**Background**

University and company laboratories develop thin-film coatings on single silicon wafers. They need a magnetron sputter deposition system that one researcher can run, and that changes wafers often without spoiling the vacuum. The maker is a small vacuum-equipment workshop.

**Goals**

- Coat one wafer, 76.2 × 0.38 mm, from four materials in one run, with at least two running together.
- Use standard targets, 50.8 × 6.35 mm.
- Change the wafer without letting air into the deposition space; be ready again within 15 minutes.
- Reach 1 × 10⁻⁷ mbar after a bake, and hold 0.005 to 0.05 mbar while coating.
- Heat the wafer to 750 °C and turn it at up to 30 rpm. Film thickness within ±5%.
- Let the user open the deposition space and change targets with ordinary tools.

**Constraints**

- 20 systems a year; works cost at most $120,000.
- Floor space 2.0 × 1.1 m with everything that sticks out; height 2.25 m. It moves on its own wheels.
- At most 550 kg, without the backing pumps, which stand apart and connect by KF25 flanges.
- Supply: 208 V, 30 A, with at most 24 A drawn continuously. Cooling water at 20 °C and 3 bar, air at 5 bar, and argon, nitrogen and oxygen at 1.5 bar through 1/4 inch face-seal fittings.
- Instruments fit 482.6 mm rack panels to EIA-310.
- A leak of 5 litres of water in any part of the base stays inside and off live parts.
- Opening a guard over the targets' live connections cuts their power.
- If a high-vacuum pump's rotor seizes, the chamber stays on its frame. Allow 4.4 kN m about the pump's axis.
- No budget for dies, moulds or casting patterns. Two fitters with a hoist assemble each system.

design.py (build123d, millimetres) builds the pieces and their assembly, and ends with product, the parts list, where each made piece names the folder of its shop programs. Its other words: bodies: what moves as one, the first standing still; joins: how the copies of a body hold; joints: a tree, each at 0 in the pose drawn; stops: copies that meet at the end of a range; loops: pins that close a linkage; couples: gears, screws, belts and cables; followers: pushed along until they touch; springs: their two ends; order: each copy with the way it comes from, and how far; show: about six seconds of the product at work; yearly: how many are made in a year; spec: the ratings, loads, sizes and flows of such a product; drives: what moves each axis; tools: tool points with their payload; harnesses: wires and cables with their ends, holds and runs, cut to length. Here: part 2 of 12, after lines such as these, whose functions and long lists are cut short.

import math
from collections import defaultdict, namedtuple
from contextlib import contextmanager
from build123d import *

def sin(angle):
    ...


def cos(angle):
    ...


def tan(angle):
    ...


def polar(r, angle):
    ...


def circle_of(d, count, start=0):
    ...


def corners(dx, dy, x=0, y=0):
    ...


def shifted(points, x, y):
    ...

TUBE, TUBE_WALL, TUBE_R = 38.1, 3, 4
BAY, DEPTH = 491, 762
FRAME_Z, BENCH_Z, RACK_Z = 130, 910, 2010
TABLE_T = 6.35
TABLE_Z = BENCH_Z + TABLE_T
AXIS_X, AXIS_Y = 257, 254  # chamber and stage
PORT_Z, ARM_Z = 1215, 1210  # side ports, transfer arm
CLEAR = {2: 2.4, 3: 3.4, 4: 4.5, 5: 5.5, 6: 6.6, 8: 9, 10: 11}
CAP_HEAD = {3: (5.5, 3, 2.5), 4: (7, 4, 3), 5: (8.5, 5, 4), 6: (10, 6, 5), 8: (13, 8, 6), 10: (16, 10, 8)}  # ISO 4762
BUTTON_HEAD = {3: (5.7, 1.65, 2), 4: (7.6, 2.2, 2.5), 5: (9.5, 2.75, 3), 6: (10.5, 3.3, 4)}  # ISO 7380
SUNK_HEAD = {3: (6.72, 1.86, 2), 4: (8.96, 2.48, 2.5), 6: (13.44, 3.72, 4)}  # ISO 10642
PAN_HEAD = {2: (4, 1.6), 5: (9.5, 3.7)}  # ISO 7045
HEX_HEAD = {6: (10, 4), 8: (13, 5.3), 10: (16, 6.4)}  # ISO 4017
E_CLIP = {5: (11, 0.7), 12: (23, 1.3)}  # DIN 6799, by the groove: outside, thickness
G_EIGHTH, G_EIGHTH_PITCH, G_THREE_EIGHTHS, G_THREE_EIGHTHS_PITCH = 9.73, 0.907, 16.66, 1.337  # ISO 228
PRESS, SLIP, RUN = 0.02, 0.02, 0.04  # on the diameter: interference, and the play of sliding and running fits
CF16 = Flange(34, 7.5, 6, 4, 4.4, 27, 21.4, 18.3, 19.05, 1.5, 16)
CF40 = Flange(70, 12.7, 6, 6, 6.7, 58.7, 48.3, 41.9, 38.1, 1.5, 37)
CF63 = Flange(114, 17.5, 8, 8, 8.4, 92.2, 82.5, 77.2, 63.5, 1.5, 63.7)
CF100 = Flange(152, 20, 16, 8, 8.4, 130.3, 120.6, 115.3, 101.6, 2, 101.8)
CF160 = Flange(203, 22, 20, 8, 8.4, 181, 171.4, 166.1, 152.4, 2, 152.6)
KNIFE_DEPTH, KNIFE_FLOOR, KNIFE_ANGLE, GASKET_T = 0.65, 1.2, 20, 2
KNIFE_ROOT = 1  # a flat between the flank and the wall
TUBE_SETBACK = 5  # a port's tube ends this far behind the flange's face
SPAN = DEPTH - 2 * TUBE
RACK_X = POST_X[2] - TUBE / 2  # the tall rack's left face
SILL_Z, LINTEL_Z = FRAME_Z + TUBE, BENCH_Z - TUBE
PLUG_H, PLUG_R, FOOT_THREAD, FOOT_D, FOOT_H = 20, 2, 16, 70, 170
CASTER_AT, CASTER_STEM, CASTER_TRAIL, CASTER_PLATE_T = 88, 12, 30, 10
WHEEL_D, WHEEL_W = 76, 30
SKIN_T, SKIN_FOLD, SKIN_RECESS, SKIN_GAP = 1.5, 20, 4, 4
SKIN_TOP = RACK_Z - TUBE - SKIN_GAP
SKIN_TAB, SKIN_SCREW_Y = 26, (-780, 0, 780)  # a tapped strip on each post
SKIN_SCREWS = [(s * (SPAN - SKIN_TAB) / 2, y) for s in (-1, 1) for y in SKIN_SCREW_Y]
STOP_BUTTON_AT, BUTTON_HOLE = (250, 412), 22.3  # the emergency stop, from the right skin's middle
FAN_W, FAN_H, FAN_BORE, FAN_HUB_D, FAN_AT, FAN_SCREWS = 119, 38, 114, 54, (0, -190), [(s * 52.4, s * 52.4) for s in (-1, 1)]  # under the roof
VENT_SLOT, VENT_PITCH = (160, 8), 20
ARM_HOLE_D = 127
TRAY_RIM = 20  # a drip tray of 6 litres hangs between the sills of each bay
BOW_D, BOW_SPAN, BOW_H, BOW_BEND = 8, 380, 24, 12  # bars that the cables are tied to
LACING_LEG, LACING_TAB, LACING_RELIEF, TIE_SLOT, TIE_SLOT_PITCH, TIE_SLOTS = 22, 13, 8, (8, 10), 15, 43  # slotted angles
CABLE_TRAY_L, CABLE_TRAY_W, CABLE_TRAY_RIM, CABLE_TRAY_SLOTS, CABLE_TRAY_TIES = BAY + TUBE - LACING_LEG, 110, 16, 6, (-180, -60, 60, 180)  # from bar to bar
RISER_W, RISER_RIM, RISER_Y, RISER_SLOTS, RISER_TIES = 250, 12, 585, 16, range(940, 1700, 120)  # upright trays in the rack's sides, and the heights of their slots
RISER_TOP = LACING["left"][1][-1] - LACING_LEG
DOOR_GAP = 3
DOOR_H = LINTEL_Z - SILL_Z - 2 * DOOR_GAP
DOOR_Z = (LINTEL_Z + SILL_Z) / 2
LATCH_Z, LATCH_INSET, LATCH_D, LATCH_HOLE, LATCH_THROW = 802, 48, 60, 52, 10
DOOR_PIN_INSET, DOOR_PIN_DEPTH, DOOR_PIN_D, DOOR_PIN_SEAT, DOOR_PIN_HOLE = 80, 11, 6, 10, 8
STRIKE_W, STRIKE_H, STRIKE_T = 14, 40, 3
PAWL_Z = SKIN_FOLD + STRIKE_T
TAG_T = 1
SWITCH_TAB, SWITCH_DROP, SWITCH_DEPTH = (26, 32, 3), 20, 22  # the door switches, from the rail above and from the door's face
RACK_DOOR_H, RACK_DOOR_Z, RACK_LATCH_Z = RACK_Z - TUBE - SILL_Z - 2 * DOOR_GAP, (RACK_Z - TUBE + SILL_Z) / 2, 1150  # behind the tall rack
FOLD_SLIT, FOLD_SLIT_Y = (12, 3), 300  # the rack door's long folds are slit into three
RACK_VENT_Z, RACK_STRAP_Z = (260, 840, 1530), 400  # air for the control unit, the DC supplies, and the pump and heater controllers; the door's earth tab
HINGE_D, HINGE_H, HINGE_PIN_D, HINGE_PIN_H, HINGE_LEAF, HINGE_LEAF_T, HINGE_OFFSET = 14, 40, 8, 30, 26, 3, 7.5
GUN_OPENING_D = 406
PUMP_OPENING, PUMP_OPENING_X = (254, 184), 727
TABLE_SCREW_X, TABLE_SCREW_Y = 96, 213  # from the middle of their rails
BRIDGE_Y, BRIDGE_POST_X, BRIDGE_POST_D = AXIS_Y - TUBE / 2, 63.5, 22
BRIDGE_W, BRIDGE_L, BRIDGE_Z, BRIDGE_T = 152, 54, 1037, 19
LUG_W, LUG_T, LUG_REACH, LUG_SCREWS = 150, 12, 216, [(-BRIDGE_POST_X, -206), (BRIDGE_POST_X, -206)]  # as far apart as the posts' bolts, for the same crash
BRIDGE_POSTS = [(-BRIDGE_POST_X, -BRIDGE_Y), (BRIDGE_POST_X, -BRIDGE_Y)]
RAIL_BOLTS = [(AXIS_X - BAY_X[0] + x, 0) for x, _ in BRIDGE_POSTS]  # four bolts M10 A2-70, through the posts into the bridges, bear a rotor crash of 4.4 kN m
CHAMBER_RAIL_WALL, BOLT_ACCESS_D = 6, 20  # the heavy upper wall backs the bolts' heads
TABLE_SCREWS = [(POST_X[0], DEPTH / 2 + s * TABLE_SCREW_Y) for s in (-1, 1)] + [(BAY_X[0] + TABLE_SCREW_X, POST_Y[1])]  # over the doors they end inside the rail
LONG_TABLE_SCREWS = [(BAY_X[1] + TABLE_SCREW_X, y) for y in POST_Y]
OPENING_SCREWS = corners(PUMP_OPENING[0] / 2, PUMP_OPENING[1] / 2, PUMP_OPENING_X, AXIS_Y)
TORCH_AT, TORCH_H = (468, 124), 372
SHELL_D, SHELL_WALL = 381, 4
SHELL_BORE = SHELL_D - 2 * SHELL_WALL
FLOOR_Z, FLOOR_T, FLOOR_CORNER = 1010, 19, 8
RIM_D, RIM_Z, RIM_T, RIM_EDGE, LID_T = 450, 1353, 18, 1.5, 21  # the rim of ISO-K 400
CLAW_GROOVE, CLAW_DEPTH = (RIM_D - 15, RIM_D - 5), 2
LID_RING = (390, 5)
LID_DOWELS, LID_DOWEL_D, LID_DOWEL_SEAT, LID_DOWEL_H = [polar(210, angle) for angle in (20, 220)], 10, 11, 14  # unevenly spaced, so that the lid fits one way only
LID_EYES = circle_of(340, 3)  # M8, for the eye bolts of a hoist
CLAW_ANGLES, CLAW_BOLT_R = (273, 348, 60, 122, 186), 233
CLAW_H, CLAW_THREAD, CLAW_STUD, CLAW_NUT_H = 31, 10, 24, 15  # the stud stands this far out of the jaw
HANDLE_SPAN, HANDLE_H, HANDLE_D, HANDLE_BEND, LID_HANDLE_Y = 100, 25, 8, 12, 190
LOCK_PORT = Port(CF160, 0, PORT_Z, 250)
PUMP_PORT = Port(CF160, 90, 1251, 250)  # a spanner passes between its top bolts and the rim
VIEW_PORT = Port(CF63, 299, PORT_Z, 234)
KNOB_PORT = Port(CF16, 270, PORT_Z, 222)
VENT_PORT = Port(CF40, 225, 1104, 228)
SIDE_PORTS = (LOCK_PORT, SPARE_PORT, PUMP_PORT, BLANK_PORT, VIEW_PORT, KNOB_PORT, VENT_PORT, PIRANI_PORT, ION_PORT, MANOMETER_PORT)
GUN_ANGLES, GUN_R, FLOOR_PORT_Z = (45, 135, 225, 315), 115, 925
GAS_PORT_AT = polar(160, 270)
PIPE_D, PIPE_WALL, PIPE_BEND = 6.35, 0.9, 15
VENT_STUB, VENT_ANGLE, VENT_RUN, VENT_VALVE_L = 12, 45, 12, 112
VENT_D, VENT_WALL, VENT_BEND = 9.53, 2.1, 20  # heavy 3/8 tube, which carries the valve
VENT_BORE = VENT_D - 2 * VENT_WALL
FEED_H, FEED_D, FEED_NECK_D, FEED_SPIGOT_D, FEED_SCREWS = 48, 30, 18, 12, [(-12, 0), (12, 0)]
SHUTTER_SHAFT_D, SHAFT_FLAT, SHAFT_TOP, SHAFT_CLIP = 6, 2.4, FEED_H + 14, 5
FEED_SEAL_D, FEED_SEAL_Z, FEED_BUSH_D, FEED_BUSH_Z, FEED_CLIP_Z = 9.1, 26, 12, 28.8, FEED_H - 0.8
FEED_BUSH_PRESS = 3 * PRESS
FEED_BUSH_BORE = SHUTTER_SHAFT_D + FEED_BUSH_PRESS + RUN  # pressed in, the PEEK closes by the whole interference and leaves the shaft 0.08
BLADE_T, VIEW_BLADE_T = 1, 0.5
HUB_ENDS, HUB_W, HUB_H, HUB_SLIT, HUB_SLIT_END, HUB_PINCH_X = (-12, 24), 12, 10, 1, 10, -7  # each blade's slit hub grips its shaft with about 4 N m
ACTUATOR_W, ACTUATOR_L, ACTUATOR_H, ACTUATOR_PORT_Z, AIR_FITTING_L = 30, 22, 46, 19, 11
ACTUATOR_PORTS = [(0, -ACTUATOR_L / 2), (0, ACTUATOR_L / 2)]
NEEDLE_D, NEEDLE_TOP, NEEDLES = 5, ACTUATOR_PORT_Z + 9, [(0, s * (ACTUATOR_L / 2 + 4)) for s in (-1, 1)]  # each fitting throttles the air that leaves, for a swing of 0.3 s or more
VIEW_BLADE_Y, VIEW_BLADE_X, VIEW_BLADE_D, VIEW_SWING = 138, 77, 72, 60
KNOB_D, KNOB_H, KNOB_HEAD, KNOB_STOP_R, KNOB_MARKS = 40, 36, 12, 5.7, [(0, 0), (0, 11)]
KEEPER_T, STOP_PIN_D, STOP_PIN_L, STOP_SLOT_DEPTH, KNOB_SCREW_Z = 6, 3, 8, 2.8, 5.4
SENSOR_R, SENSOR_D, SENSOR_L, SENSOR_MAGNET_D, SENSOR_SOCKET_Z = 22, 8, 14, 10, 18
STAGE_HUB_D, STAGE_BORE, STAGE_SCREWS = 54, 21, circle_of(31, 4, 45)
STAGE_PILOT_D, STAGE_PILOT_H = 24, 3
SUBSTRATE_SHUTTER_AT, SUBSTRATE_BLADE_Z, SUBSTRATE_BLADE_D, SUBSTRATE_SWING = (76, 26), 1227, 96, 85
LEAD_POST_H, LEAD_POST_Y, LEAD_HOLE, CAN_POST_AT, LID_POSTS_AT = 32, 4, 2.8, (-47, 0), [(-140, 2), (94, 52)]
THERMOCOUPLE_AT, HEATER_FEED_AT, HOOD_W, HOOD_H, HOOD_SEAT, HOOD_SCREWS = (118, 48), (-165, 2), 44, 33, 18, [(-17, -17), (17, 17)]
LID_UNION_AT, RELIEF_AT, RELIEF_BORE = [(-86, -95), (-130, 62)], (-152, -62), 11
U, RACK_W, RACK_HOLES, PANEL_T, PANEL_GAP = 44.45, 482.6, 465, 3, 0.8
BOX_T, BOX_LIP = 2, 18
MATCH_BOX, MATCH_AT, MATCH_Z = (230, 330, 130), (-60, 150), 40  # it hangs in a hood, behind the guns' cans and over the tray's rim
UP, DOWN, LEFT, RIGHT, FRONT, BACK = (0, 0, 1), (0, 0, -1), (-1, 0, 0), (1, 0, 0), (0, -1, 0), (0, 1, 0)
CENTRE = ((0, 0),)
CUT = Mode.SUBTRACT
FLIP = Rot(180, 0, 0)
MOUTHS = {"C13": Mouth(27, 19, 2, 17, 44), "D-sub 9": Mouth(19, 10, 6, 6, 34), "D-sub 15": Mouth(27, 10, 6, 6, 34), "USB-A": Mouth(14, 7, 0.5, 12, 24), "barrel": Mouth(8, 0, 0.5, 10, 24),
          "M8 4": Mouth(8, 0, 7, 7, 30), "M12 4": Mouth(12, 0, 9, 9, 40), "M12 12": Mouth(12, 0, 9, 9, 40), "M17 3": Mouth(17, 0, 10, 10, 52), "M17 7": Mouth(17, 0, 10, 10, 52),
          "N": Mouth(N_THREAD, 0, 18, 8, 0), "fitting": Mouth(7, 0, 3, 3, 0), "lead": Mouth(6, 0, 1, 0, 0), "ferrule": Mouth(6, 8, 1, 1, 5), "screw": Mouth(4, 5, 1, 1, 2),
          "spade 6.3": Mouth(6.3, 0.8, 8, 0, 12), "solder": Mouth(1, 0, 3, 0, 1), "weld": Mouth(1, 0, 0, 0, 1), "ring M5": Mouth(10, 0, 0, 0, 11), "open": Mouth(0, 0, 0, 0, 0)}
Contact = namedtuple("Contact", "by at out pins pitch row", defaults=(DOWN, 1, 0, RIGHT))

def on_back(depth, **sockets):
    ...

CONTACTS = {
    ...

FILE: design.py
    "Gun selector": {**on_back(36, left=("N", 36, 0), common=("N", -36, 0), right=("N", 0, 0)), "coil": Contact("M8 4", (0, 22, -20), BACK)},
    "Matching network": {name: Contact(by, (MATCH_BOX[0] / 2, y, z), RIGHT, row=BACK) for name, by, y, z in (("input", "N", -70, 70), ("output", "N", -130, 95), ("control", "D-sub 15", -10, 70))},
}


def bolt_circle(cf):
    """The holes straddle the flange's centre line."""
    return circle_of(cf.circle, cf.bolts, 180 / cf.bolts)


def sketch_plane(axis, level):
    """The sketch's coordinates are (y, z) along "x", (x, z) along "y" and (x, y) along "z"; axis may be a plane."""
    if isinstance(axis, Plane):
        return axis.offset(level), axis.z_dir
    return {"x": (Plane.YZ.offset(level), (1, 0, 0)), "y": (Plane.XZ.offset(-level), (0, 1, 0)), "z": (Plane.XY.offset(level), (0, 0, 1))}[axis]


# Features. Each is a sketch and an extrusion or revolution in the piece that is being built.
def boss(d, start, end, at=CENTRE, axis="z", mode=Mode.ADD, bore=0):
    plane, way = sketch_plane(axis, start)
    with BuildSketch(plane) as sketch:
        with Locations(*at):
            Circle(d / 2)
            if bore:
                Circle(bore / 2, mode=CUT)
    extrude(sketch.sketch, amount=end - start, dir=way, mode=mode)


def holes(d, start, end, at=CENTRE, axis="z"):
    boss(d, start, end, at, axis, CUT)


def pad(w, h, start, end, at=CENTRE, axis="z", mode=Mode.ADD, r=0):
    plane, way = sketch_plane(axis, start)
    with BuildSketch(plane) as sketch:
        with Locations(*at):
            if r >= min(w, h) / 2:
                SlotOverall(max(w, h), min(w, h), rotation=90 * (h > w))
            elif r:
                RectangleRounded(w, h, r)
            else:
                Rectangle(w, h)
    extrude(sketch.sketch, amount=end - start, dir=way, mode=mode)


def pocket(w, h, start, end, at=CENTRE, axis="z", r=0):
    pad(w, h, start, end, at, axis, CUT, r)


def slab(outline, start, end, axis="z", mode=Mode.ADD, r=0):
    plane, way = sketch_plane(axis, start)
    with BuildSketch(plane) as sketch:
        Polygon(*outline, align=None)
        if r:
            fillet(sketch.vertices(), r)
    extrude(sketch.sketch, amount=end - start, dir=way, mode=mode)


def slot(a, b, width, start, end, axis="z", mode=CUT):
    plane, way = sketch_plane(axis, start)
    with BuildSketch(plane) as sketch:
        SlotCenterPoint(((a[0] + b[0]) / 2, (a[1] + b[1]) / 2), b, width)
    extrude(sketch.sketch, amount=end - start, dir=way, mode=mode)


def hexagon(flats, start, end, at=CENTRE, axis="z", mode=Mode.ADD):
    plane, way = sketch_plane(axis, start)
    with BuildSketch(plane) as sketch:
        with Locations(*at):
            RegularPolygon(flats / 2, 6, major_radius=False)
    extrude(sketch.sketch, amount=end - start, dir=way, mode=mode)


def turned(profile, mode=Mode.ADD, at=Location()):
    """A profile of (radius, z), revolved about the z axis of at."""
    frame = Plane(at)
    with BuildSketch(Plane(frame.origin, frame.x_dir, -frame.y_dir)) as sketch:
        Polygon(*profile, align=None)
    revolve(sketch.sketch, Axis(frame.origin, frame.z_dir), mode=mode)


def disc(d, start, end, bore=0, edge=0.5):
    """A turned disc or ring with broken outer edges."""
    r = d / 2
    turned([(bore / 2, start), (r - edge, start), (r, start + edge), (r, end - edge), (r - edge, end), (bore / 2, end)])


def lead_in(d, z, way=1, size=0.5):
    """A chamfer at the mouth of a bore that opens along way."""
    turned([(0, z), (d / 2 + size, z), (d / 2, z - way * size), (0, z - way * size)], CUT)


def stud(d, pitch, shoulder, tip):
    """A thread from a shoulder to its tip, with a relief at one end and a chamfer at the other."""
    way, root = math.copysign(1, tip - shoulder), d / 2 - 0.7 * pitch
    relief = shoulder + way * 1.6 * pitch
    turned([(0, shoulder), (root, shoulder), (root, relief), (d / 2, relief), (d / 2, tip - way * 0.7 * pitch), (root, tip), (0, tip)])


def clip_groove(groove, z):
    """For an E-clip that stands on z."""
    boss(2 * groove, z - 0.05, z + E_CLIP[groove][1], mode=CUT, bore=groove)


def shaft_flat(x, start, end):
    pocket(4, 20, start, end, [(x + 2, 0)])


def tapered_bar(circles, start, end):
    """Round ends (y, radius), joined by their tangents."""
    with BuildSketch(Plane.XY.offset(start)) as sketch:
        for y, r in circles:
            with Locations((0, y)):
                Circle(r)
        for (y0, r0), (y1, r1) in zip(circles, circles[1:]):
            lean = math.degrees(math.asin((r0 - r1) / (y1 - y0)))
            flank = [(r * cos(lean), y + r * sin(lean)) for y, r in ((y0, r0), (y1, r1))]
            Polygon(*flank, *[(-x, y) for x, y in reversed(flank)], align=None)
    extrude(sketch.sketch, amount=end - start, dir=(0, 0, 1))


def countersinks(screw, top, bottom, at):
    head, height, _ = SUNK_HEAD[screw]
    holes(CLEAR[screw], bottom, top, at)
    for x, y in at:
        turned([(0, 0), (head / 2, 0), (screw / 2, -height), (0, -height)], CUT, Pos(x, y, top))


def ring_groove(ring, at=Location(), squeeze=0.25):
    """A face groove for an O-ring (bore, cord); the ring lies against its inner wall."""
    bore, cord = ring
    boss(bore + 2.6 * cord, (squeeze - 1) * cord, 0, axis=Plane(at), mode=CUT, bore=bore)


def knife_edge(cf, at=Location()):
    """The sealing recess of a CF face that looks along +z of at."""
    tip, wall = cf.knife / 2, cf.recess / 2
    foot = KNIFE_DEPTH + (wall - KNIFE_ROOT - tip) * tan(KNIFE_ANGLE)
    root = [(wall, -foot)] if foot > KNIFE_FLOOR else [(wall, -KNIFE_FLOOR), (wall - KNIFE_ROOT, -KNIFE_FLOOR)]
    turned([(0, 0), (wall, 0), *root, (wall - KNIFE_ROOT, -foot), (tip, -KNIFE_DEPTH), (tip - 0.2, -KNIFE_FLOOR), (0, -KNIFE_FLOOR)], CUT, at)


def cover_flange(cf):
    """A CF flange with clear holes that lies on z = 0, sealing face down."""
    disc(cf.d, 0, cf.t, edge=0.8 if cf.d > 50 else 0.4)
    knife_edge(cf, FLIP)
    holes(cf.hole, 0, cf.t, bolt_circle(cf))


def kf_stub(kf, at, length):
    """A KF flange whose face looks along +z of at, on its tube."""
    d, recess, tube, bore = kf
    turned([(bore / 2, -length), (tube / 2, -length), (tube / 2, -3 - (d - tube) / 2 * tan(15)), (d / 2, -3), (d / 2, 0), (recess / 2, 0), (recess / 2, -2.5), (bore / 2, -2.5)], at=at)


def pan(w, h, t, left=0, right=0, front=0, back=0):
    """Sheet w x h overall on z = 0, with flanges of these heights folded up at an inside radius of t."""
    x0, x1 = -w / 2 + 2 * t * bool(left), w / 2 - 2 * t * bool(right)
    y0, y1 = -h / 2 + 2 * t * bool(front), h / 2 - 2 * t * bool(back)
    pad(x1 - x0, y1 - y0, 0, t, [((x0 + x1) / 2, (y0 + y1) / 2)])
    for height, edge, side, axis, start, end in ((left, x0, -1, "y", y0, y1), (right, x1, 1, "y", y0, y1), (front, y0, -1, "x", x0, x1), (back, y1, 1, "x", x0, x1)):
        if height:
            plane, way = sketch_plane(axis, start)
            with BuildSketch(plane) as fold:
                with Locations((edge, 2 * t)):
                    Circle(2 * t)
                    Circle(t, mode=CUT)
                with Locations((edge + side * t, t)):
                    Rectangle(2 * t, 2 * t, mode=Mode.INTERSECT)
                with Locations((edge + side * 1.5 * t, height / 2 + t)):
                    Rectangle(t, height - 2 * t)
            extrude(fold.sketch, amount=end - start, dir=way)


def vents(*fields, count=8):
    """Fields of slots in a rack panel, each from its lowest slot."""
    pocket(*VENT_SLOT, 0, PANEL_T, [(x, y + VENT_PITCH * k) for x, y in fields for k in range(count)], r=VENT_SLOT[1])


def fan_grille(t, at, axis="z"):
    for y in range(-48, 49, 12):
        pocket(round(math.sqrt(FAN_BORE**2 - 4 * y**2)) - 4, VENT_SLOT[1], 0, t, shifted([(0, y)], *at), axis, VENT_SLOT[1])
    holes(CLEAR[4], 0, t, shifted(FAN_SCREWS, *at), axis)


def blade_row(count, root_d, tip_d, z, height, lean, edge=1.4):
    """Flat blades that stand on z and lean from the axis; edge: their width, seen along it."""
    run = height * tan(lean) / 2
    with BuildSketch(Plane.YZ.offset(root_d / 2), mode=Mode.PRIVATE) as section:
        Polygon((run - edge / 2, z), (run + edge / 2, z), (edge / 2 - run, z + height), (-edge / 2 - run, z + height), align=None)
    blade = extrude(section.sketch, amount=(tip_d - root_d) / 2, dir=RIGHT, mode=Mode.PRIVATE)
    with PolarLocations(0, count):
        add(blade)


def contacts(piece):
    """Shells, with the insert that carries the pins, and terminals."""
    for contact in CONTACTS[piece].values():
        mouth, plane = MOUTHS[contact.by], Plane(contact.at, contact.row, contact.out)
        spots, floor = [((k - (contact.pins - 1) / 2) * contact.pitch, 0) for k in range(contact.pins)], mouth.proud - mouth.depth
        for less, start, mode in ((0, -2, Mode.ADD), (2, floor, CUT), (4, floor, Mode.ADD))[:1 + (mouth.depth > 0) + (mouth.reach > 20)]:
            if mouth.h:
                pad(mouth.w - less, mouth.h - less, start, mouth.proud, spots, plane, mode)
            else:
                boss(mouth.w - less, start, mouth.proud, spots, plane, mode)


def bent_rod(d, radius, points, bore=0):
    with BuildLine(mode=Mode.PRIVATE) as path:
        FilletPolyline(*points, radius=radius)
    with BuildSketch(Plane(points[0], z_dir=Vector(points[1]) - Vector(points[0]))) as section:
        Circle(d / 2)
        if bore:
            Circle(bore / 2, mode=CUT)
    sweep(section.sketch, path.wire())


def bow(span, height, d, radius):
    bent_rod(d, radius, [(-span / 2, 0, 0), (-span / 2, 0, height), (span / 2, 0, height), (span / 2, 0, 0)])


# Standard parts
def cap_screw(d, length):
    head, height, key = CAP_HEAD[d]
    with BuildPart() as piece:
        turned([(0, -length), (d / 2, -length), (d / 2, 0), (head / 2, 0), (head / 2, 0.9 * height), (head / 2 - 0.1 * height, height), (0, height)])
        hexagon(key, 0.45 * height, height, mode=CUT)
    return piece.part


def button_screw(d, length):
    head, height, key = BUTTON_HEAD[d]
    with BuildPart() as piece:
        turned([(0, -length), (d / 2, -length), (d / 2, 0), (head / 2, 0), (head / 2, 0.15 * height), (0.45 * head, 0.4 * height), (0.23 * head, height), (0, height)])
        hexagon(key, 0.4 * height, height, mode=CUT)
    return piece.part


def sunk_screw(d, length):
    head, height, key = SUNK_HEAD[d]
    with BuildPart() as piece:
        turned([(0, -length), (d / 2, -length), (d / 2, -height), (head / 2, 0), (0, 0)])
        hexagon(key, -0.7 * height, 0, mode=CUT)
    return piece.part


def pan_screw(d, length):
    head, height = PAN_HEAD[d]
    with BuildPart() as piece:
        turned([(0, -length), (d / 2, -length), (d / 2, 0), (head / 2, 0), (head / 2, 0.45 * height), (0.3 * head, height), (0, height)])
        pocket(d, 0.2 * d, 0.45 * height, height)
        pocket(0.2 * d, d, 0.45 * height, height)
    return piece.part


def hex_bolt(d, length):
    flats, height = HEX_HEAD[d]
    with BuildPart() as piece:
        hexagon(flats, 0, height)
        boss(d, -length, 0)
    return piece.part


def set_screw(d, length):
    with BuildPart() as piece:
        boss(d, -length, 0)
        hexagon(d / 2, -d / 2, 0, mode=CUT)
    return piece.part


def flange_screw(d, length):
    """ISO 7380-2."""
    with BuildPart() as piece:
        add(button_screw(d, length))
        boss(2.3 * d, 0, 0.2 * d)
    return piece.part


def vented(screw, length):
    """Bored through, so that its blind hole is pumped out."""
    with BuildPart() as piece:
        add(screw)
        holes(0.8, -length, length)
    return piece.part


def e_clip(groove):
    """It stands on z = 0, open toward +x."""
    d, t = E_CLIP[groove]
    with BuildPart() as piece:
        boss(d, 0, t, bore=groove)
        pocket(d, 0.84 * groove, 0, t, [(d / 2, 0)])
    return piece.part


def outer_ring(bearing, inside):
    """With its shields, which lie a little below the faces."""
    bore, d, width = bearing
    with BuildPart() as piece:
        disc(d, 0, width, inside, edge=0.3)
        for z in (0, width - 0.3):
            holes(d - (d - bore) / 3, z, z + 0.3)
    return piece.part


def plain_ring(d, bore, height):
    with BuildPart() as piece:
        boss(d, 0, height, bore=bore)
    return piece.part


def lip_seal(d, shaft, height):
    """Its two lips lean toward the air at +z, which presses them on; they are drawn into the shaft."""
    heel, edge = (d + shaft) / 4 + 0.3, shaft / 2 - 0.15
    with BuildPart() as piece:
        boss(d, 0, height, bore=2 * heel)
        for z in (0, height / 2):
            turned([(heel, z), (heel, z + 0.25 * height), (edge + 0.5, z + 0.45 * height), (edge, z + 0.35 * height)])
    return piece.part


def o_ring(bore, cord):
    with BuildPart() as piece:
        Torus((bore + cord) / 2, cord / 2)
    return piece.part


# Frame
def square_tube(start, end, axis):
    pad(TUBE, TUBE, start, end, axis=axis, r=TUBE_R)
    pocket(TUBE - 2 * TUBE_WALL, TUBE - 2 * TUBE_WALL, start, end, axis=axis, r=TUBE_R - TUBE_WALL)


def mitred_tube(length):
    square_tube(-length / 2, length / 2, "x")
    slab([(-length / 2, -TUBE / 2), (length / 2, -TUBE / 2), (length / 2 - TUBE, TUBE / 2), (TUBE - length / 2, TUBE / 2)], -TUBE, TUBE, mode=Mode.INTERSECT)


def skin(w, h):
    pan(w, h, SKIN_T, SKIN_FOLD, SKIN_FOLD, SKIN_FOLD, SKIN_FOLD)


def door(opening):
    """Its face lies on z = 0 and its folds point into the frame."""
    skin(opening - 2 * DOOR_GAP, DOOR_H)
    holes(LATCH_HOLE, 0, SKIN_T, [(s * (opening / 2 - LATCH_INSET), LATCH_Z - DOOR_Z) for s in (-1, 1)])
    holes(DOOR_PIN_HOLE, -DOOR_H / 2, SKIN_T - DOOR_H / 2, [(s * (opening / 2 - DOOR_PIN_INSET), DOOR_PIN_DEPTH) for s in (-1, 1)], "y")


def make_short_post():
    with BuildPart() as piece:
        square_tube(0, BENCH_Z - FRAME_Z, "z")
    return piece.part


def make_tall_post():
    with BuildPart() as piece:
        square_tube(0, RACK_Z - TUBE - FRAME_Z, "z")
    return piece.part


def make_sill_rail():
    with BuildPart() as piece:
        square_tube(-BAY / 2, BAY / 2, "x")
    return piece.part


def make_table_rail():
    with BuildPart() as piece:
        square_tube(-BAY / 2, BAY / 2, "x")
        holes(6, -TUBE, TUBE, [(TABLE_SCREW_X, 0)])
    return piece.part


def make_chamber_rail():
    with BuildPart() as piece:
        pad(TUBE, TUBE, -BAY / 2, BAY / 2, axis="x", r=TUBE_R)
        pocket(TUBE - 2 * CHAMBER_RAIL_WALL, TUBE - 2 * CHAMBER_RAIL_WALL, -BAY / 2, BAY / 2, axis="x")
        holes(CLEAR[10], 0, TUBE, RAIL_BOLTS)
        holes(BOLT_ACCESS_D, -TUBE, 0, RAIL_BOLTS)
    return piece.part


def make_cross_rail():
    with BuildPart() as piece:
        square_tube(-SPAN / 2, SPAN / 2, "y")
    return piece.part


def make_table_end_rail():
    with BuildPart() as piece:
        square_tube(-SPAN / 2, SPAN / 2, "y")
        holes(6, 0, TUBE, [(0, -TABLE_SCREW_Y), (0, TABLE_SCREW_Y)])
    return piece.part


def make_top_front_rail():
    with BuildPart() as piece:
        mitred_tube(BAY + 2 * TUBE)
    return piece.part


def make_top_side_rail():
    with BuildPart() as piece:
        mitred_tube(DEPTH)
    return piece.part


def make_foot_plug():
    with BuildPart() as piece:
        pad(TUBE - 2 * TUBE_WALL - 0.1, TUBE - 2 * TUBE_WALL - 0.1, 0, PLUG_H, r=PLUG_R)
        holes(FOOT_THREAD, 0, PLUG_H)
    return piece.part


def make_caster_plate():
    with BuildPart() as piece:
        slab([(45, 20), (135, 20), (135, 135), (20, 135), (20, 45)], -CASTER_PLATE_T, 0, r=4)
        holes(CASTER_STEM, -CASTER_PLATE_T, 0, [(CASTER_AT, CASTER_AT)])
    return piece.part


def make_caster_fork():
    with BuildPart() as piece:
        top = FRAME_Z - CASTER_PLATE_T
        axle = [(-CASTER_TRAIL, WHEEL_D / 2)]
        boss(CASTER_STEM, top, top + 15)
        hexagon(36, top - 6, top)
        boss(52, top - 22, top - 6)
        slab([(22, top - 20), (-32, top - 20), (-CASTER_TRAIL - 14, WHEEL_D / 2 - 11), (-CASTER_TRAIL + 10, WHEEL_D / 2 - 11)], -20, 20, "y", r=4)
        pocket(120, WHEEL_W + 2, 0, top - 26, [(-20, 0)])
        slab([(-28, top - 26), (-28, top - 23), (-74, top - 48), (-90, top - 48), (-90, top - 51), (-73, top - 51)], -14, 14, "y")  # brake pedal
        boss(10, -20, 20, axle, "y")
        hexagon(14, -26, -20, axle, "y")
        hexagon(14, 20, 26, axle, "y")
    return piece.part


def make_caster_wheel():
    with BuildPart() as piece:
        boss(WHEEL_D, -WHEEL_W / 2, WHEEL_W / 2, [(-CASTER_TRAIL, WHEEL_D / 2)], "y")
        fillet(piece.edges().filter_by(GeomType.CIRCLE), 5)
        holes(10.1, -WHEEL_W / 2, WHEEL_W / 2, [(-CASTER_TRAIL, WHEEL_D / 2)], "y")
    return piece.part


def make_levelling_foot():
    with BuildPart() as piece:
        turned([(0, 0), (FOOT_D / 2, 0), (FOOT_D / 2, 7), (FOOT_D / 2 - 4, 11), (17, 17), (12, 26), (0, 26)])
        hexagon(19, 26, 44)
        boss(FOOT_THREAD, 44, FOOT_H)
        hexagon(24, FRAME_Z - 8, FRAME_Z)  # lock nut
    return piece.part


def make_left_skin():
    with BuildPart() as piece:
        skin(SPAN, SKIN_TOP - BENCH_Z)
        holes(ARM_HOLE_D, 0, SKIN_T, [(AXIS_Y - DEPTH / 2, PORT_Z - (SKIN_TOP + BENCH_Z) / 2)])
    return piece.part


def make_right_skin():
    with BuildPart() as piece:
        pad(SPAN - 2, SKIN_TOP - SILL_Z - 2, 0, SKIN_T, r=2)
        holes(CLEAR[5], 0, SKIN_T, SKIN_SCREWS)
        holes(BUTTON_HOLE, 0, SKIN_T, [STOP_BUTTON_AT])
    return piece.part


def make_skin_tab():
    with BuildPart() as piece:
        pad(SKIN_TAB, 2 * max(SKIN_SCREW_Y) + SKIN_TAB, 0, 3)
        holes(5, 0, 3, [(0, y) for y in SKIN_SCREW_Y])
    return piece.part


def make_top_skin():
    with BuildPart() as piece:
        skin(BAY, SPAN)
        fan_grille(SKIN_T, FAN_AT)
    return piece.part


def make_fan_case():
    """It blows toward -z."""
    with BuildPart() as piece:
        for z in (0, FAN_H - 6):
            pad(FAN_W, FAN_W, z, z + 6, r=7)
        boss(FAN_W - 1, 0, FAN_H)
        holes(FAN_BORE, 0, FAN_H)
        boss(FAN_HUB_D, 0.5, 6)
        boss(30, 6, 30)
        for w, h in ((FAN_BORE + 2, 5), (5, FAN_BORE + 2)):
            pad(w, h, 0.5, 4)
        for d in range(FAN_BORE - 12, 0, -16):  # finger guard
            boss(d, FAN_H, FAN_H + 2, bore=d - 4)
        for w, h in ((FAN_W, 3), (3, FAN_W)):
            pad(w, h, FAN_H, FAN_H + 3)
        holes(4, 0, 6, FAN_SCREWS)
        pad(22, 8, 6, 26, [(0, FAN_W / 2 + 2)])
        contacts("Fan case")
    return piece.part


def make_fan_rotor():
    with BuildPart() as piece:
        disc(FAN_HUB_D, 6.1, FAN_H - 2, edge=2)
        holes(30.1, 6, 30.1)
        blade_row(5, FAN_HUB_D - 16, FAN_BORE - 8, 9, 24, 50, 2.5)
    return piece.part


def make_drip_tray():
    """A channel without holes; its ends are seal-welded to the front and rear sills."""
    with BuildPart() as piece:
        pan(BAY, SPAN, SKIN_T, TRAY_RIM, TRAY_RIM)
    return piece.part


def make_lacing_bar():
    with BuildPart() as piece:
        pan(LACING_LEG, SPAN, BOX_T, right=LACING_LEG, front=LACING_TAB, back=LACING_TAB)
        slots = [TIE_SLOT_PITCH * (k - (TIE_SLOTS - 1) / 2) for k in range(TIE_SLOTS)]
        pocket(*TIE_SLOT, 0, BOX_T, [(-BOX_T, y) for y in slots])
        pocket(*TIE_SLOT[::-1], 0, LACING_LEG, [(y, LACING_LEG / 2 + BOX_T) for y in slots], "x")
        pocket(LACING_LEG, 2 * LACING_RELIEF, LACING_TAB, LACING_LEG, [(0, s * SPAN / 2) for s in (-1, 1)])  # clears the folds of door and skin
    return piece.part


def cable_tray(length):
    pan(length, CABLE_TRAY_W, BOX_T, front=CABLE_TRAY_RIM, back=CABLE_TRAY_RIM)
    pocket(*TIE_SLOT, 0, BOX_T, [(x, TIE_SLOT_PITCH * (k - (CABLE_TRAY_SLOTS - 1) / 2)) for x in CABLE_TRAY_TIES for k in range(CABLE_TRAY_SLOTS)])


def make_cable_tray():
    with BuildPart() as piece:
        cable_tray(CABLE_TRAY_L)
    return piece.part


def make_rack_cable_tray():
    with BuildPart() as piece:
        cable_tray(BAY)
    return piece.part


def make_riser():
    """Its y runs upward from its middle."""
    with BuildPart() as piece:
        pan(RISER_W, RISER_TOP - BENCH_Z, BOX_T, left=RISER_RIM, right=RISER_RIM)
        pocket(*TIE_SLOT[::-1], 0, BOX_T, [(TIE_SLOT_PITCH * (k - (RISER_SLOTS - 1) / 2), z - (BENCH_Z + RISER_TOP) / 2) for z in RISER_TIES for k in range(RISER_SLOTS)])
    return piece.part


def make_lacing_bow():
    with BuildPart() as piece:
        bow(BOW_SPAN, BOW_H, BOW_D, BOW_BEND)
    return piece.part


def make_bay_door():
    with BuildPart() as piece:
        door(BAY)
    return piece.part


def make_end_door():
    with BuildPart() as piece:
        door(SPAN)
    return piece.part


def make_rack_door():
    with BuildPart() as piece:
        skin(BAY - 2 * DOOR_GAP, RACK_DOOR_H)
        pocket(*FOLD_SLIT, 0, SKIN_FOLD, corners(BAY / 2 - DOOR_GAP, FOLD_SLIT_Y))
        holes(LATCH_HOLE, 0, SKIN_T, [(LATCH_INSET - BAY / 2, RACK_LATCH_Z - RACK_DOOR_Z)])
        vents(*[(x, z - RACK_DOOR_Z) for x in (-95, 95) for z in RACK_VENT_Z])
    return piece.part


def make_hinge_pin_leaf():
    with BuildPart() as piece:
        disc(HINGE_D, -HINGE_H, 0)
        pad(HINGE_LEAF, HINGE_LEAF_T, 1 - HINGE_H, -1, [(HINGE_LEAF / 2, HINGE_LEAF_T / 2 - HINGE_OFFSET)])
        disc(HINGE_PIN_D - 0.1, -1, HINGE_PIN_H)
    return piece.part


def make_hinge_socket_leaf():
    with BuildPart() as piece:
        disc(HINGE_D, 0, HINGE_H)
        pad(HINGE_LEAF, HINGE_LEAF_T, 1, HINGE_H - 1, [(-HINGE_LEAF / 2, HINGE_LEAF_T / 2 - HINGE_OFFSET)])
        holes(HINGE_PIN_D, 0, HINGE_PIN_H + 2)
    return piece.part


def make_door_pin():
    with BuildPart() as piece:
        turned([(0, 0), (DOOR_PIN_SEAT / 2, 0), (DOOR_PIN_SEAT / 2, DOOR_GAP), (DOOR_PIN_D / 2, DOOR_GAP), (DOOR_PIN_D / 2, 11), (DOOR_PIN_D / 2 - 1, 13), (0, 13)])
    return piece.part


def make_door_strike():
    with BuildPart() as piece:
        pad(STRIKE_W, STRIKE_H, 0, STRIKE_T)
    return piece.part


def make_switch_tab():
    with BuildPart() as piece:
        w, h, t = SWITCH_TAB
        pad(w, h, -t, 0, [(0, SWITCH_DROP - h / 2)])
        holes(SENSOR_D, -t, 0)
    return piece.part


def make_door_switch():
    with BuildPart() as piece:
        boss(SENSOR_D, -17, 10)
        hexagon(11, 0, 4)
        contacts("Door switch")
    return piece.part


def make_door_magnet():
    with BuildPart() as piece:
        disc(10, 0, 3, edge=0.2)
    return piece.part


def make_latch_body():
    with BuildPart() as piece:
        turned([(0, -2.5), (LATCH_D / 2 - 3, -2.5), (LATCH_D / 2, 0), (LATCH_HOLE / 2, 0), (LATCH_HOLE / 2, SKIN_T), (LATCH_HOLE / 2 + 0.5, SKIN_T), (LATCH_HOLE / 2 - 1, 7), (LATCH_HOLE / 2 - 1, PAWL_Z), (0, PAWL_Z)])
        boss(LATCH_HOLE - 4, 0, PAWL_Z, mode=CUT, bore=LATCH_HOLE - 6)  # frees the barbed skirt
        pocket(28 + LATCH_THROW, 28, -2.5, PAWL_Z - 3, [(2 - LATCH_THROW / 2, 0)], r=14)
        pocket(16 + LATCH_THROW, 8, 0, PAWL_Z, [(2 - LATCH_THROW / 2, 0)], r=4)
        pocket(26, 16, -2.5, -0.5, [(13, 0)], r=2)
    return piece.part


def make_latch_slider():
    with BuildPart() as piece:
        boss(27.9, -2.5, PAWL_Z - 3, [(2, 0)])
        pad(15.9, 7.9, PAWL_Z - 3, PAWL_Z + 0.05, [(2, 0)], r=3.95)
        pad(11.9, 5.9, PAWL_Z, PAWL_Z + 1.9, [(2, 0)], r=1)
        holes(4, PAWL_Z - 7, PAWL_Z + 2, [(2, 0)])
        pad(20, 15.8, -2.5, -0.5, [(15, 0)], r=2)
        pocket(13, 21, -2.5, 12, [(-2, 0)], r=6.5)  # finger cup
    return piece.part


def make_latch_pawl():
    with BuildPart() as piece:
        pad(LATCH_INSET + 4, 16, 0, 2, [(LATCH_INSET / 2 - 8, 0)], r=2)
        pocket(12, 6, 0, 2, [(2, 0)], r=0.5)
        boss(9, 2, 4.2, [(2, 0)])  # its captive screw
        boss(4, -6, 2, [(2, 0)])
        hexagon(2.5, 2.9, 4.2, [(2, 0)], mode=CUT)
    return piece.part


def make_service_tag():
    with BuildPart() as piece:
        pan(13, 64, TAG_T, left=54)
        slab([(-32, 22), (-32, 54), (-3, 54)], -12, 0, "x", CUT)
    return piece.part


def make_table_top():
    with BuildPart() as piece:
        slab([(0, 0), (RACK_X, 0), (RACK_X, DEPTH), (0, DEPTH)], 0, TABLE_T, r=2)
        holes(GUN_OPENING_D, 0, TABLE_T, [(AXIS_X, AXIS_Y)])
        pocket(*PUMP_OPENING, 0, TABLE_T, [(PUMP_OPENING_X, AXIS_Y)], r=PUMP_OPENING[1] / 2)
        holes(CLEAR[10], 0, TABLE_T, corners(BRIDGE_POST_X, BRIDGE_Y, AXIS_X, AXIS_Y))
        holes(5, 0, TABLE_T, OPENING_SCREWS)
        countersinks(6, TABLE_T, 0, TABLE_SCREWS + LONG_TABLE_SCREWS)
    return piece.part


def make_opening_blank():
    with BuildPart() as piece:
        pad(PUMP_OPENING[0] + 24, PUMP_OPENING[1] + 24, -3, 0, r=6)
        holes(CLEAR[5], -3, 0, corners(PUMP_OPENING[0] / 2, PUMP_OPENING[1] / 2))
    return piece.part


def make_cover_pad():
    with BuildPart() as piece:
        turned([(0, -5), (6.7, -5), (8, 0), (0, 0)])
    return piece.part


def make_bridge_post():
    with BuildPart() as piece:
        disc(BRIDGE_POST_D, 0, BRIDGE_Z - TABLE_Z, CLEAR[10])
    return piece.part


def make_bridge_plate():
    with BuildPart() as piece:
        pad(BRIDGE_W, BRIDGE_L, 0, BRIDGE_T, [(0, BRIDGE_L / 2 - BRIDGE_Y - 14)], r=3)
        holes(10, 0, BRIDGE_T, BRIDGE_POSTS + LUG_SCREWS)
    return piece.part


def make_torch():
    with BuildPart() as piece:
        turned([(0, 3), (25, 3), (25, 0), (29, 0), (29, 10), (28, 11), (29, 12), (29, 36), (27, 46), (21.5, 58), (21.5, 64), (20, 65), (20, TORCH_H - 16), (19.2, TORCH_H - 15), (20, TORCH_H - 14), (20, TORCH_H - 3), (17, TORCH_H), (0, TORCH_H)])
    return piece.part


# Chamber
def port_place(port, reach=None):
    """In the chamber's axes: z points out of the port, y up."""
    out = Vector(*polar(1, port.angle), 0)
    return Location(Plane(out * (port.reach if reach is None else reach) + Vector(0, 0, port.z), x_dir=Vector(0, 0, 1).cross(out), z_dir=out))


def side_tube(port):
    """Coped to the inside of the shell; z counts from the chamber's axis."""
    boss(port.cf.tube, SHELL_BORE / 2 - 30, port.reach - TUBE_SETBACK, bore=port.cf.tube - 2 * port.cf.wall)
    holes(SHELL_BORE, -100, 100, axis="y")


def weld_flange(cf, hole):
    disc(cf.d, -cf.t, 0, cf.tube - 2 * cf.wall, edge=0.8 if cf.d > 50 else 0.4)
    holes(cf.tube, -cf.t, -TUBE_SETBACK)
    knife_edge(cf)
    holes(hole, -cf.t, 0, bolt_circle(cf))


def gasket(cf):
    """As the knife edges leave it."""
    tip, half = cf.knife / 2, GASKET_T / 2
    upper = [(cf.gasket_bore / 2, half), (tip - 0.2, half), (tip, KNIFE_DEPTH), (tip + (half - KNIFE_DEPTH) / tan(KNIFE_ANGLE), half), (cf.recess / 2 - 0.075, half)]
    turned(upper + [(r, -z) for r, z in reversed(upper)])

def claw(side):
    """One jaw, above or below z = 0, which lies midway between the grooves; x = 0 on the stud."""
    rim, grip = RIM_D / 2 - CLAW_BOLT_R, (RIM_T + LID_T) / 2
    outline = [(rim + 0.5, 0.5), (9, 0.5), (9, CLAW_H), (rim - 3, CLAW_H), (rim - 7, CLAW_H - 5), (rim - 7, grip - CLAW_DEPTH), (rim - 3, grip - CLAW_DEPTH), (rim - 3, grip + 1), (rim + 0.5, grip + 1)]
    slab([(x, side * z) for x, z in outline[::side]], -11, 11, "y")


def make_shell():
    with BuildPart() as piece:
        boss(SHELL_D, FLOOR_Z + FLOOR_T, RIM_Z, axis=Plane.XY.rotated((0, 0, PUMP_PORT.angle)), bore=SHELL_BORE)  # rolled; the seam runs through the pump port
        for port in SIDE_PORTS:
            holes(port.cf.tube, 100, SHELL_D, axis=Plane(port_place(port, 0)))
    return piece.part


def make_chamber_floor():
    with BuildPart() as piece:
        boss(SHELL_D, 0, FLOOR_T)
        fillet(piece.edges().sort_by(Axis.Z)[0], FLOOR_CORNER)
        holes(CF100.tube, 0, FLOOR_T, [polar(GUN_R, angle) for angle in GUN_ANGLES])
        holes(CF40.tube, 0, FLOOR_T, [GAS_PORT_AT])
    return piece.part


def make_chamber_rim():
    with BuildPart() as piece:
        disc(RIM_D, -RIM_T, 0, SHELL_BORE, RIM_EDGE)
        ring_groove(LID_RING)
        holes(LID_DOWEL_D, -LID_DOWEL_SEAT - 1, 0, LID_DOWELS)
        boss(CLAW_GROOVE[1], -RIM_T, CLAW_DEPTH - RIM_T, mode=CUT, bore=CLAW_GROOVE[0])
    return piece.part


def make_chamber_lug():
    with BuildPart() as piece:
        pad(LUG_W, 46, 0, LUG_T, [(0, 23 - LUG_REACH)], r=3)
        holes(SHELL_D, 0, LUG_T)
        holes(CLEAR[10], 0, LUG_T, LUG_SCREWS)
    return piece.part


def make_earth_stud():
    with BuildPart() as piece:
        boss(6.5, 0, 1)
        boss(5, 1, 14)
    return piece.part


def make_earth_nut():
    """With a captive toothed washer."""
    with BuildPart() as piece:
        boss(10, 0, 0.8)
        holes(1.4, 0, 0.8, circle_of(9.6, 10))
        hexagon(8, 0.8, 5.5)
        holes(5, 0, 5.5)
    return piece.part


def make_earth_tab():
    with BuildPart() as piece:
        pad(8, 11, 0, 0.8, r=1)
        contacts("Earth tab")
    return piece.part


def make_panel_earth_tab():
    with BuildPart() as piece:
        pad(8, 8, 0, 0.8, [(0, 3)], r=1)
        contacts("Panel earth tab")
    return piece.part


def make_cf160_tube():
    with BuildPart() as piece:
        side_tube(LOCK_PORT)
    return piece.part


def make_cf63_tube():
    with BuildPart() as piece:
        side_tube(VIEW_PORT)
    return piece.part


def make_cf40_tube():
    with BuildPart() as piece:
        side_tube(VENT_PORT)
    return piece.part


def make_cf16_tube():
    with BuildPart() as piece:
        side_tube(KNOB_PORT)
    return piece.part


def make_gun_port_tube():
    with BuildPart() as piece:
        boss(CF100.tube, TUBE_SETBACK, FLOOR_Z + FLOOR_T - FLOOR_PORT_Z, bore=CF100.tube - 2 * CF100.wall)
    return piece.part


def make_gas_port_tube():
    with BuildPart() as piece:
        boss(CF40.tube, TUBE_SETBACK, FLOOR_Z + FLOOR_T - FLOOR_PORT_Z, bore=CF40.tube - 2 * CF40.wall)
    return piece.part


def make_cf160_clear_flange():
    with BuildPart() as piece:
        weld_flange(CF160, CF160.hole)
    return piece.part


def make_cf160_flange():
    with BuildPart() as piece:
        weld_flange(CF160, CF160.bolt)
    return piece.part


def make_cf100_flange():
    with BuildPart() as piece:
        weld_flange(CF100, CF100.bolt)
    return piece.part


def make_cf63_flange():
    with BuildPart() as piece:
        weld_flange(CF63, CF63.bolt)
    return piece.part


def make_cf40_flange():
    with BuildPart() as piece:
        weld_flange(CF40, CF40.bolt)
    return piece.part


def make_cf16_flange():
    with BuildPart() as piece:
        weld_flange(CF16, CF16.bolt)
    return piece.part


def make_cf160_gasket():
    with BuildPart() as piece:
        gasket(CF160)
    return piece.part


def make_cf100_gasket():
    with BuildPart() as piece:
        gasket(CF100)
    return piece.part


def make_cf63_gasket():
    with BuildPart() as piece:
        gasket(CF63)
    return piece.part


def make_cf40_gasket():
    with BuildPart() as piece:
        gasket(CF40)
    return piece.part


def make_cf16_gasket():
    with BuildPart() as piece:
        gasket(CF16)
    return piece.part


def make_cf160_blank():
    with BuildPart() as piece:
        cover_flange(CF160)
    return piece.part


def make_cf63_blank():
    with BuildPart() as piece:
        cover_flange(CF63)
    return piece.part


def make_viewport_flange():
    with BuildPart() as piece:
        cover_flange(CF63)
        turned([(0, 0), (31, 0), (31, 8), (33.5, 8), (33.5, 13), (36, 13), (37, CF63.t), (0, CF63.t)], CUT)
    return piece.part


def make_viewport_glass():
    with BuildPart() as piece:
        boss(67, 8, 12)
    return piece.part


def make_vent_flange():
    with BuildPart() as piece:
        cover_flange(CF40)
        holes(VENT_D, 0, CF40.t)
    return piece.part


def make_vent_pipe():
    with BuildPart() as piece:
        knee = CF40.t + VENT_STUB
        bent_rod(VENT_D, VENT_BEND, [(0, 0, KNIFE_FLOOR), (0, 0, knee), (-VENT_RUN * sin(VENT_ANGLE), 0, knee + VENT_RUN * cos(VENT_ANGLE))], VENT_BORE)
    return piece.part


def make_gas_flange():
    with BuildPart() as piece:
        cover_flange(CF40)
        holes(PIPE_D, 0, CF40.t)
    return piece.part


def make_vent_valve_body():
    with BuildPart() as piece:
        pad(24, 22, -11, 11, r=2)
        boss(VENT_D, -VENT_VALVE_L / 2, VENT_VALVE_L / 2, axis="x")
        for start, end, flats in ((-52, -36, 16), (-35, -20, 19), (30, 48, 14)):
            hexagon(flats, start, end, axis="x")
        hexagon(20, 11, 24)
        boss(18, 24, 56)
        holes(VENT_BORE, -VENT_VALVE_L / 2, VENT_VALVE_L / 2, axis="x")
        holes(6.1, 30, 56)
    return piece.part


def make_vent_valve_handle():
    with BuildPart() as piece:
        turned([(0, 30), (3, 30), (3, 56), (12, 56), (13, 68), (25, 73), (25, 78), (23, 80), (0, 80)])
    return piece.part


def make_pirani_gauge():
    with BuildPart() as piece:
        cover_flange(CF40)
        boss(19, CF40.t, 50)
        boss(42, 50, 115)
        holes(15, 0, 48)
        contacts("Pirani gauge")
    return piece.part


def make_ion_gauge():
    with BuildPart() as piece:
        cover_flange(CF40)
        boss(38, CF40.t, 105)
        boss(46, 105, 135)
        holes(35, 0, 100)
        contacts("Ion gauge")
    return piece.part


def make_manometer():
    with BuildPart() as piece:
        cover_flange(CF40)
        boss(12.7, CF40.t, 55)
        disc(66, 55, 140, edge=2)
        holes(10, 0, 53)
        contacts("Manometer")
    return piece.part


def make_lid():
    with BuildPart() as piece:
        disc(RIM_D, 0, LID_T, edge=RIM_EDGE)
        boss(CLAW_GROOVE[1], LID_T - CLAW_DEPTH, LID_T, mode=CUT, bore=CLAW_GROOVE[0])
        holes(STAGE_BORE, 0, LID_T)
        holes(STAGE_PILOT_D, LID_T - STAGE_PILOT_H - 0.5, LID_T)
        holes(LID_DOWEL_D + 0.2, 0, LID_DOWEL_H + 1, LID_DOWELS)
        holes(8, LID_T - 16, LID_T, LID_EYES)
        holes(CLEAR[4], 0, LID_T, STAGE_SCREWS)
        for x, y in (SUBSTRATE_SHUTTER_AT, THERMOCOUPLE_AT, HEATER_FEED_AT):
            holes(CF16.gasket_bore, 0, LID_T, [(x, y)])
            knife_edge(CF16, Pos(x, y, LID_T))
            holes(CF16.bolt, LID_T - 11, LID_T, shifted(bolt_circle(CF16), x, y))
        holes(3, LID_T - 9, LID_T, shifted(HOOD_SCREWS, *HEATER_FEED_AT))
        holes(G_EIGHTH, LID_T - 10, LID_T, LID_UNION_AT)
        holes(G_THREE_EIGHTHS, LID_T - 12, LID_T, [RELIEF_AT])
        holes(RELIEF_BORE, 0, LID_T, [RELIEF_AT])
        holes(4, 0, 9, LID_POSTS_AT)
    return piece.part


def make_lid_ring():
    return o_ring(*LID_RING)


def make_lid_dowel():
    with BuildPart() as piece:
        r = LID_DOWEL_D / 2 + PRESS
        turned([(0, -LID_DOWEL_SEAT), (r - 0.5, -LID_DOWEL_SEAT), (r, 0.5 - LID_DOWEL_SEAT), (r, 4), (2.5, LID_DOWEL_H), (0, LID_DOWEL_H)])
    return piece.part


def make_lid_handle():
    with BuildPart() as piece:
        bow(HANDLE_SPAN, HANDLE_H, HANDLE_D, HANDLE_BEND)
    return piece.part


def make_clear_claw():
    with BuildPart() as piece:
        claw(1)
        disc(21, CLAW_H, CLAW_H + 4)  # its captive collar nut
        hexagon(HEX_HEAD[CLAW_THREAD][0], CLAW_H + 4, CLAW_H + CLAW_NUT_H)
        holes(CLAW_THREAD, CLAW_H, CLAW_H + CLAW_NUT_H)
        holes(CLEAR[CLAW_THREAD], 0, CLAW_H)
    return piece.part


def make_stud_claw():
    with BuildPart() as piece:
        claw(-1)
        disc(CLAW_THREAD, -2, CLAW_H + CLAW_STUD, edge=1)
    return piece.part


# Shutter feedthroughs
def shutter_shaft(reach):
    """Ground rod, z = 0 at the CF face; the blade lies so far inside, and a flat clocks it."""
    tip = -reach - BLADE_T
    disc(SHUTTER_SHAFT_D - RUN, tip, SHAFT_TOP, edge=0.15)
    clip_groove(SHAFT_CLIP, FEED_CLIP_Z)
    shaft_flat(SHAFT_FLAT, tip, -reach)
    shaft_flat(SHAFT_FLAT, FEED_H + 2, SHAFT_TOP)


def flatted_hole(start, end, d=SHUTTER_SHAFT_D, flat=SHAFT_FLAT):
    with BuildSketch(Plane.XY.offset(start)) as sketch:
        Circle(d / 2 + 0.05)
        with Locations((flat + 1.05, 0)):
            Rectangle(2, 8, mode=CUT)
    extrude(sketch.sketch, amount=end - start, mode=CUT)


def seal_housing():
    boss(FEED_NECK_D, 2, FEED_H)
    disc(FEED_D, FEED_H - 6, FEED_H)
    holes(SHUTTER_SHAFT_D + 0.5, -CF100.t, FEED_H)
    for d, start, end in ((FEED_SEAL_D, FEED_SEAL_Z, FEED_BUSH_Z), (FEED_BUSH_D, FEED_BUSH_Z, FEED_H)):
        holes(d, start, end)
        lead_in(d, end, size=0.4)
    holes(CLEAR[3], FEED_H - 6, FEED_H, FEED_SCREWS)


def make_feedthrough_body():
    with BuildPart() as piece:
        cover_flange(CF16)
        seal_housing()
    return piece.part


def make_shutter_housing():
    """Its spigot passes a gun's flange, and is welded on the vacuum side."""
    with BuildPart() as piece:
        boss(FEED_SPIGOT_D - RUN, KNIFE_FLOOR - CF100.t, 0)
        boss(FEED_NECK_D, 0, 2)
        seal_housing()
    return piece.part


def make_feedthrough_ring():
    return o_ring(6, 2)


def make_feedthrough_bush():
    with BuildPart() as piece:
        disc(FEED_BUSH_D + FEED_BUSH_PRESS, FEED_BUSH_Z, FEED_CLIP_Z, FEED_BUSH_BORE)
    return piece.part


def make_shaft_clip():
    return e_clip(SHAFT_CLIP)


def make_blade_hub():
    """The blade lies under z = 0, and its arm runs along x."""
    with BuildPart() as piece:
        pad(HUB_ENDS[1] - HUB_ENDS[0], HUB_W, 0, HUB_H, [(sum(HUB_ENDS) / 2, 0)])
        holes(SHUTTER_SHAFT_D, 0, HUB_H)
        holes(CLEAR[4], 0, HUB_W, [(HUB_PINCH_X, HUB_H / 2)], "y")
        holes(4, -HUB_W, 0, [(HUB_PINCH_X, HUB_H / 2)], "y")
        pocket(HUB_SLIT_END - HUB_ENDS[0], HUB_SLIT, 0, HUB_H, [((HUB_SLIT_END + HUB_ENDS[0]) / 2, 0)])
    return piece.part


def make_actuator_case():
    with BuildPart() as piece:
        pad(ACTUATOR_W, ACTUATOR_L, 0, ACTUATOR_H, r=4)
        holes(7, 0, 2)
        holes(10.1, 2, 30)
        holes(3, 0, 8, FEED_SCREWS)
        for x, y in ACTUATOR_PORTS:  # push-in fittings
            turned([(1, -1), (4.5, -1), (4.5, 8), (5.5, 8), (5.5, AIR_FITTING_L), (2, AIR_FITTING_L), (2, 2), (1, 2)], at=Location(Plane((x, y, ACTUATOR_PORT_Z), z_dir=(x, y, 0))))
        boss(NEEDLE_D, ACTUATOR_PORT_Z + 2.5, NEEDLE_TOP, NEEDLES)
        pocket(NEEDLE_D + 1, 0.8, NEEDLE_TOP - 1, NEEDLE_TOP, NEEDLES)  # screwdriver slots
        boss(10, ACTUATOR_H, ACTUATOR_H + 5)
    return piece.part


def make_actuator_vane():
    with BuildPart() as piece:
        boss(10, 2, 30)
        flatted_hole(2, 15, SHUTTER_SHAFT_D - 0.1, SHAFT_FLAT - 0.02)
    return piece.part


def make_shutter_switch():
    """It sits on an actuator's rear hub, and is closed while the shutter stands open."""
    with BuildPart() as piece:
        disc(ACTUATOR_L, 0, 14, edge=1)
        holes(10, 0, 5.5)
        contacts("Shutter switch")
    return piece.part


def make_viewport_shaft():
    with BuildPart() as piece:
        shutter_shaft(KNOB_PORT.reach - VIEW_BLADE_Y)
    return piece.part


def make_viewport_blade():
    with BuildPart() as piece:
        slot((0, 0), (VIEW_BLADE_X, 0), 14, -VIEW_BLADE_T, 0, mode=Mode.ADD)
        boss(VIEW_BLADE_D, -VIEW_BLADE_T, 0, [(VIEW_BLADE_X, 0)])
        flatted_hole(-VIEW_BLADE_T, 0)
    return piece.part


def make_shutter_knob():
    with BuildPart() as piece:
        boss(16, 0, KNOB_H - KNOB_HEAD)
        disc(KNOB_D, KNOB_H - KNOB_HEAD, KNOB_H, edge=1)
        holes(SHUTTER_SHAFT_D, 0, 14)
        holes(4, 0, 8, [(0, KNOB_SCREW_Z)], "x")
        holes(4, KNOB_H - KNOB_HEAD, KNOB_H, KNOB_MARKS)
        with BuildSketch():
            SlotArc(CenterArc((0, 0), KNOB_STOP_R, 90 - VIEW_SWING, VIEW_SWING, mode=Mode.PRIVATE), STOP_PIN_D + 0.05)
        extrude(amount=STOP_SLOT_DEPTH, mode=CUT)
    return piece.part


def make_stop_pin():
    return plain_ring(STOP_PIN_D, 0, STOP_PIN_L)


def make_shaft_keeper():
    with BuildPart() as piece:
        boss(FEED_D, 0, KEEPER_T, bore=SHUTTER_SHAFT_D + 0.5)
        holes(3, 0, KEEPER_T, FEED_SCREWS)
        holes(STOP_PIN_D - PRESS, 0, KEEPER_T, [(0, KNOB_STOP_R)])
    return piece.part
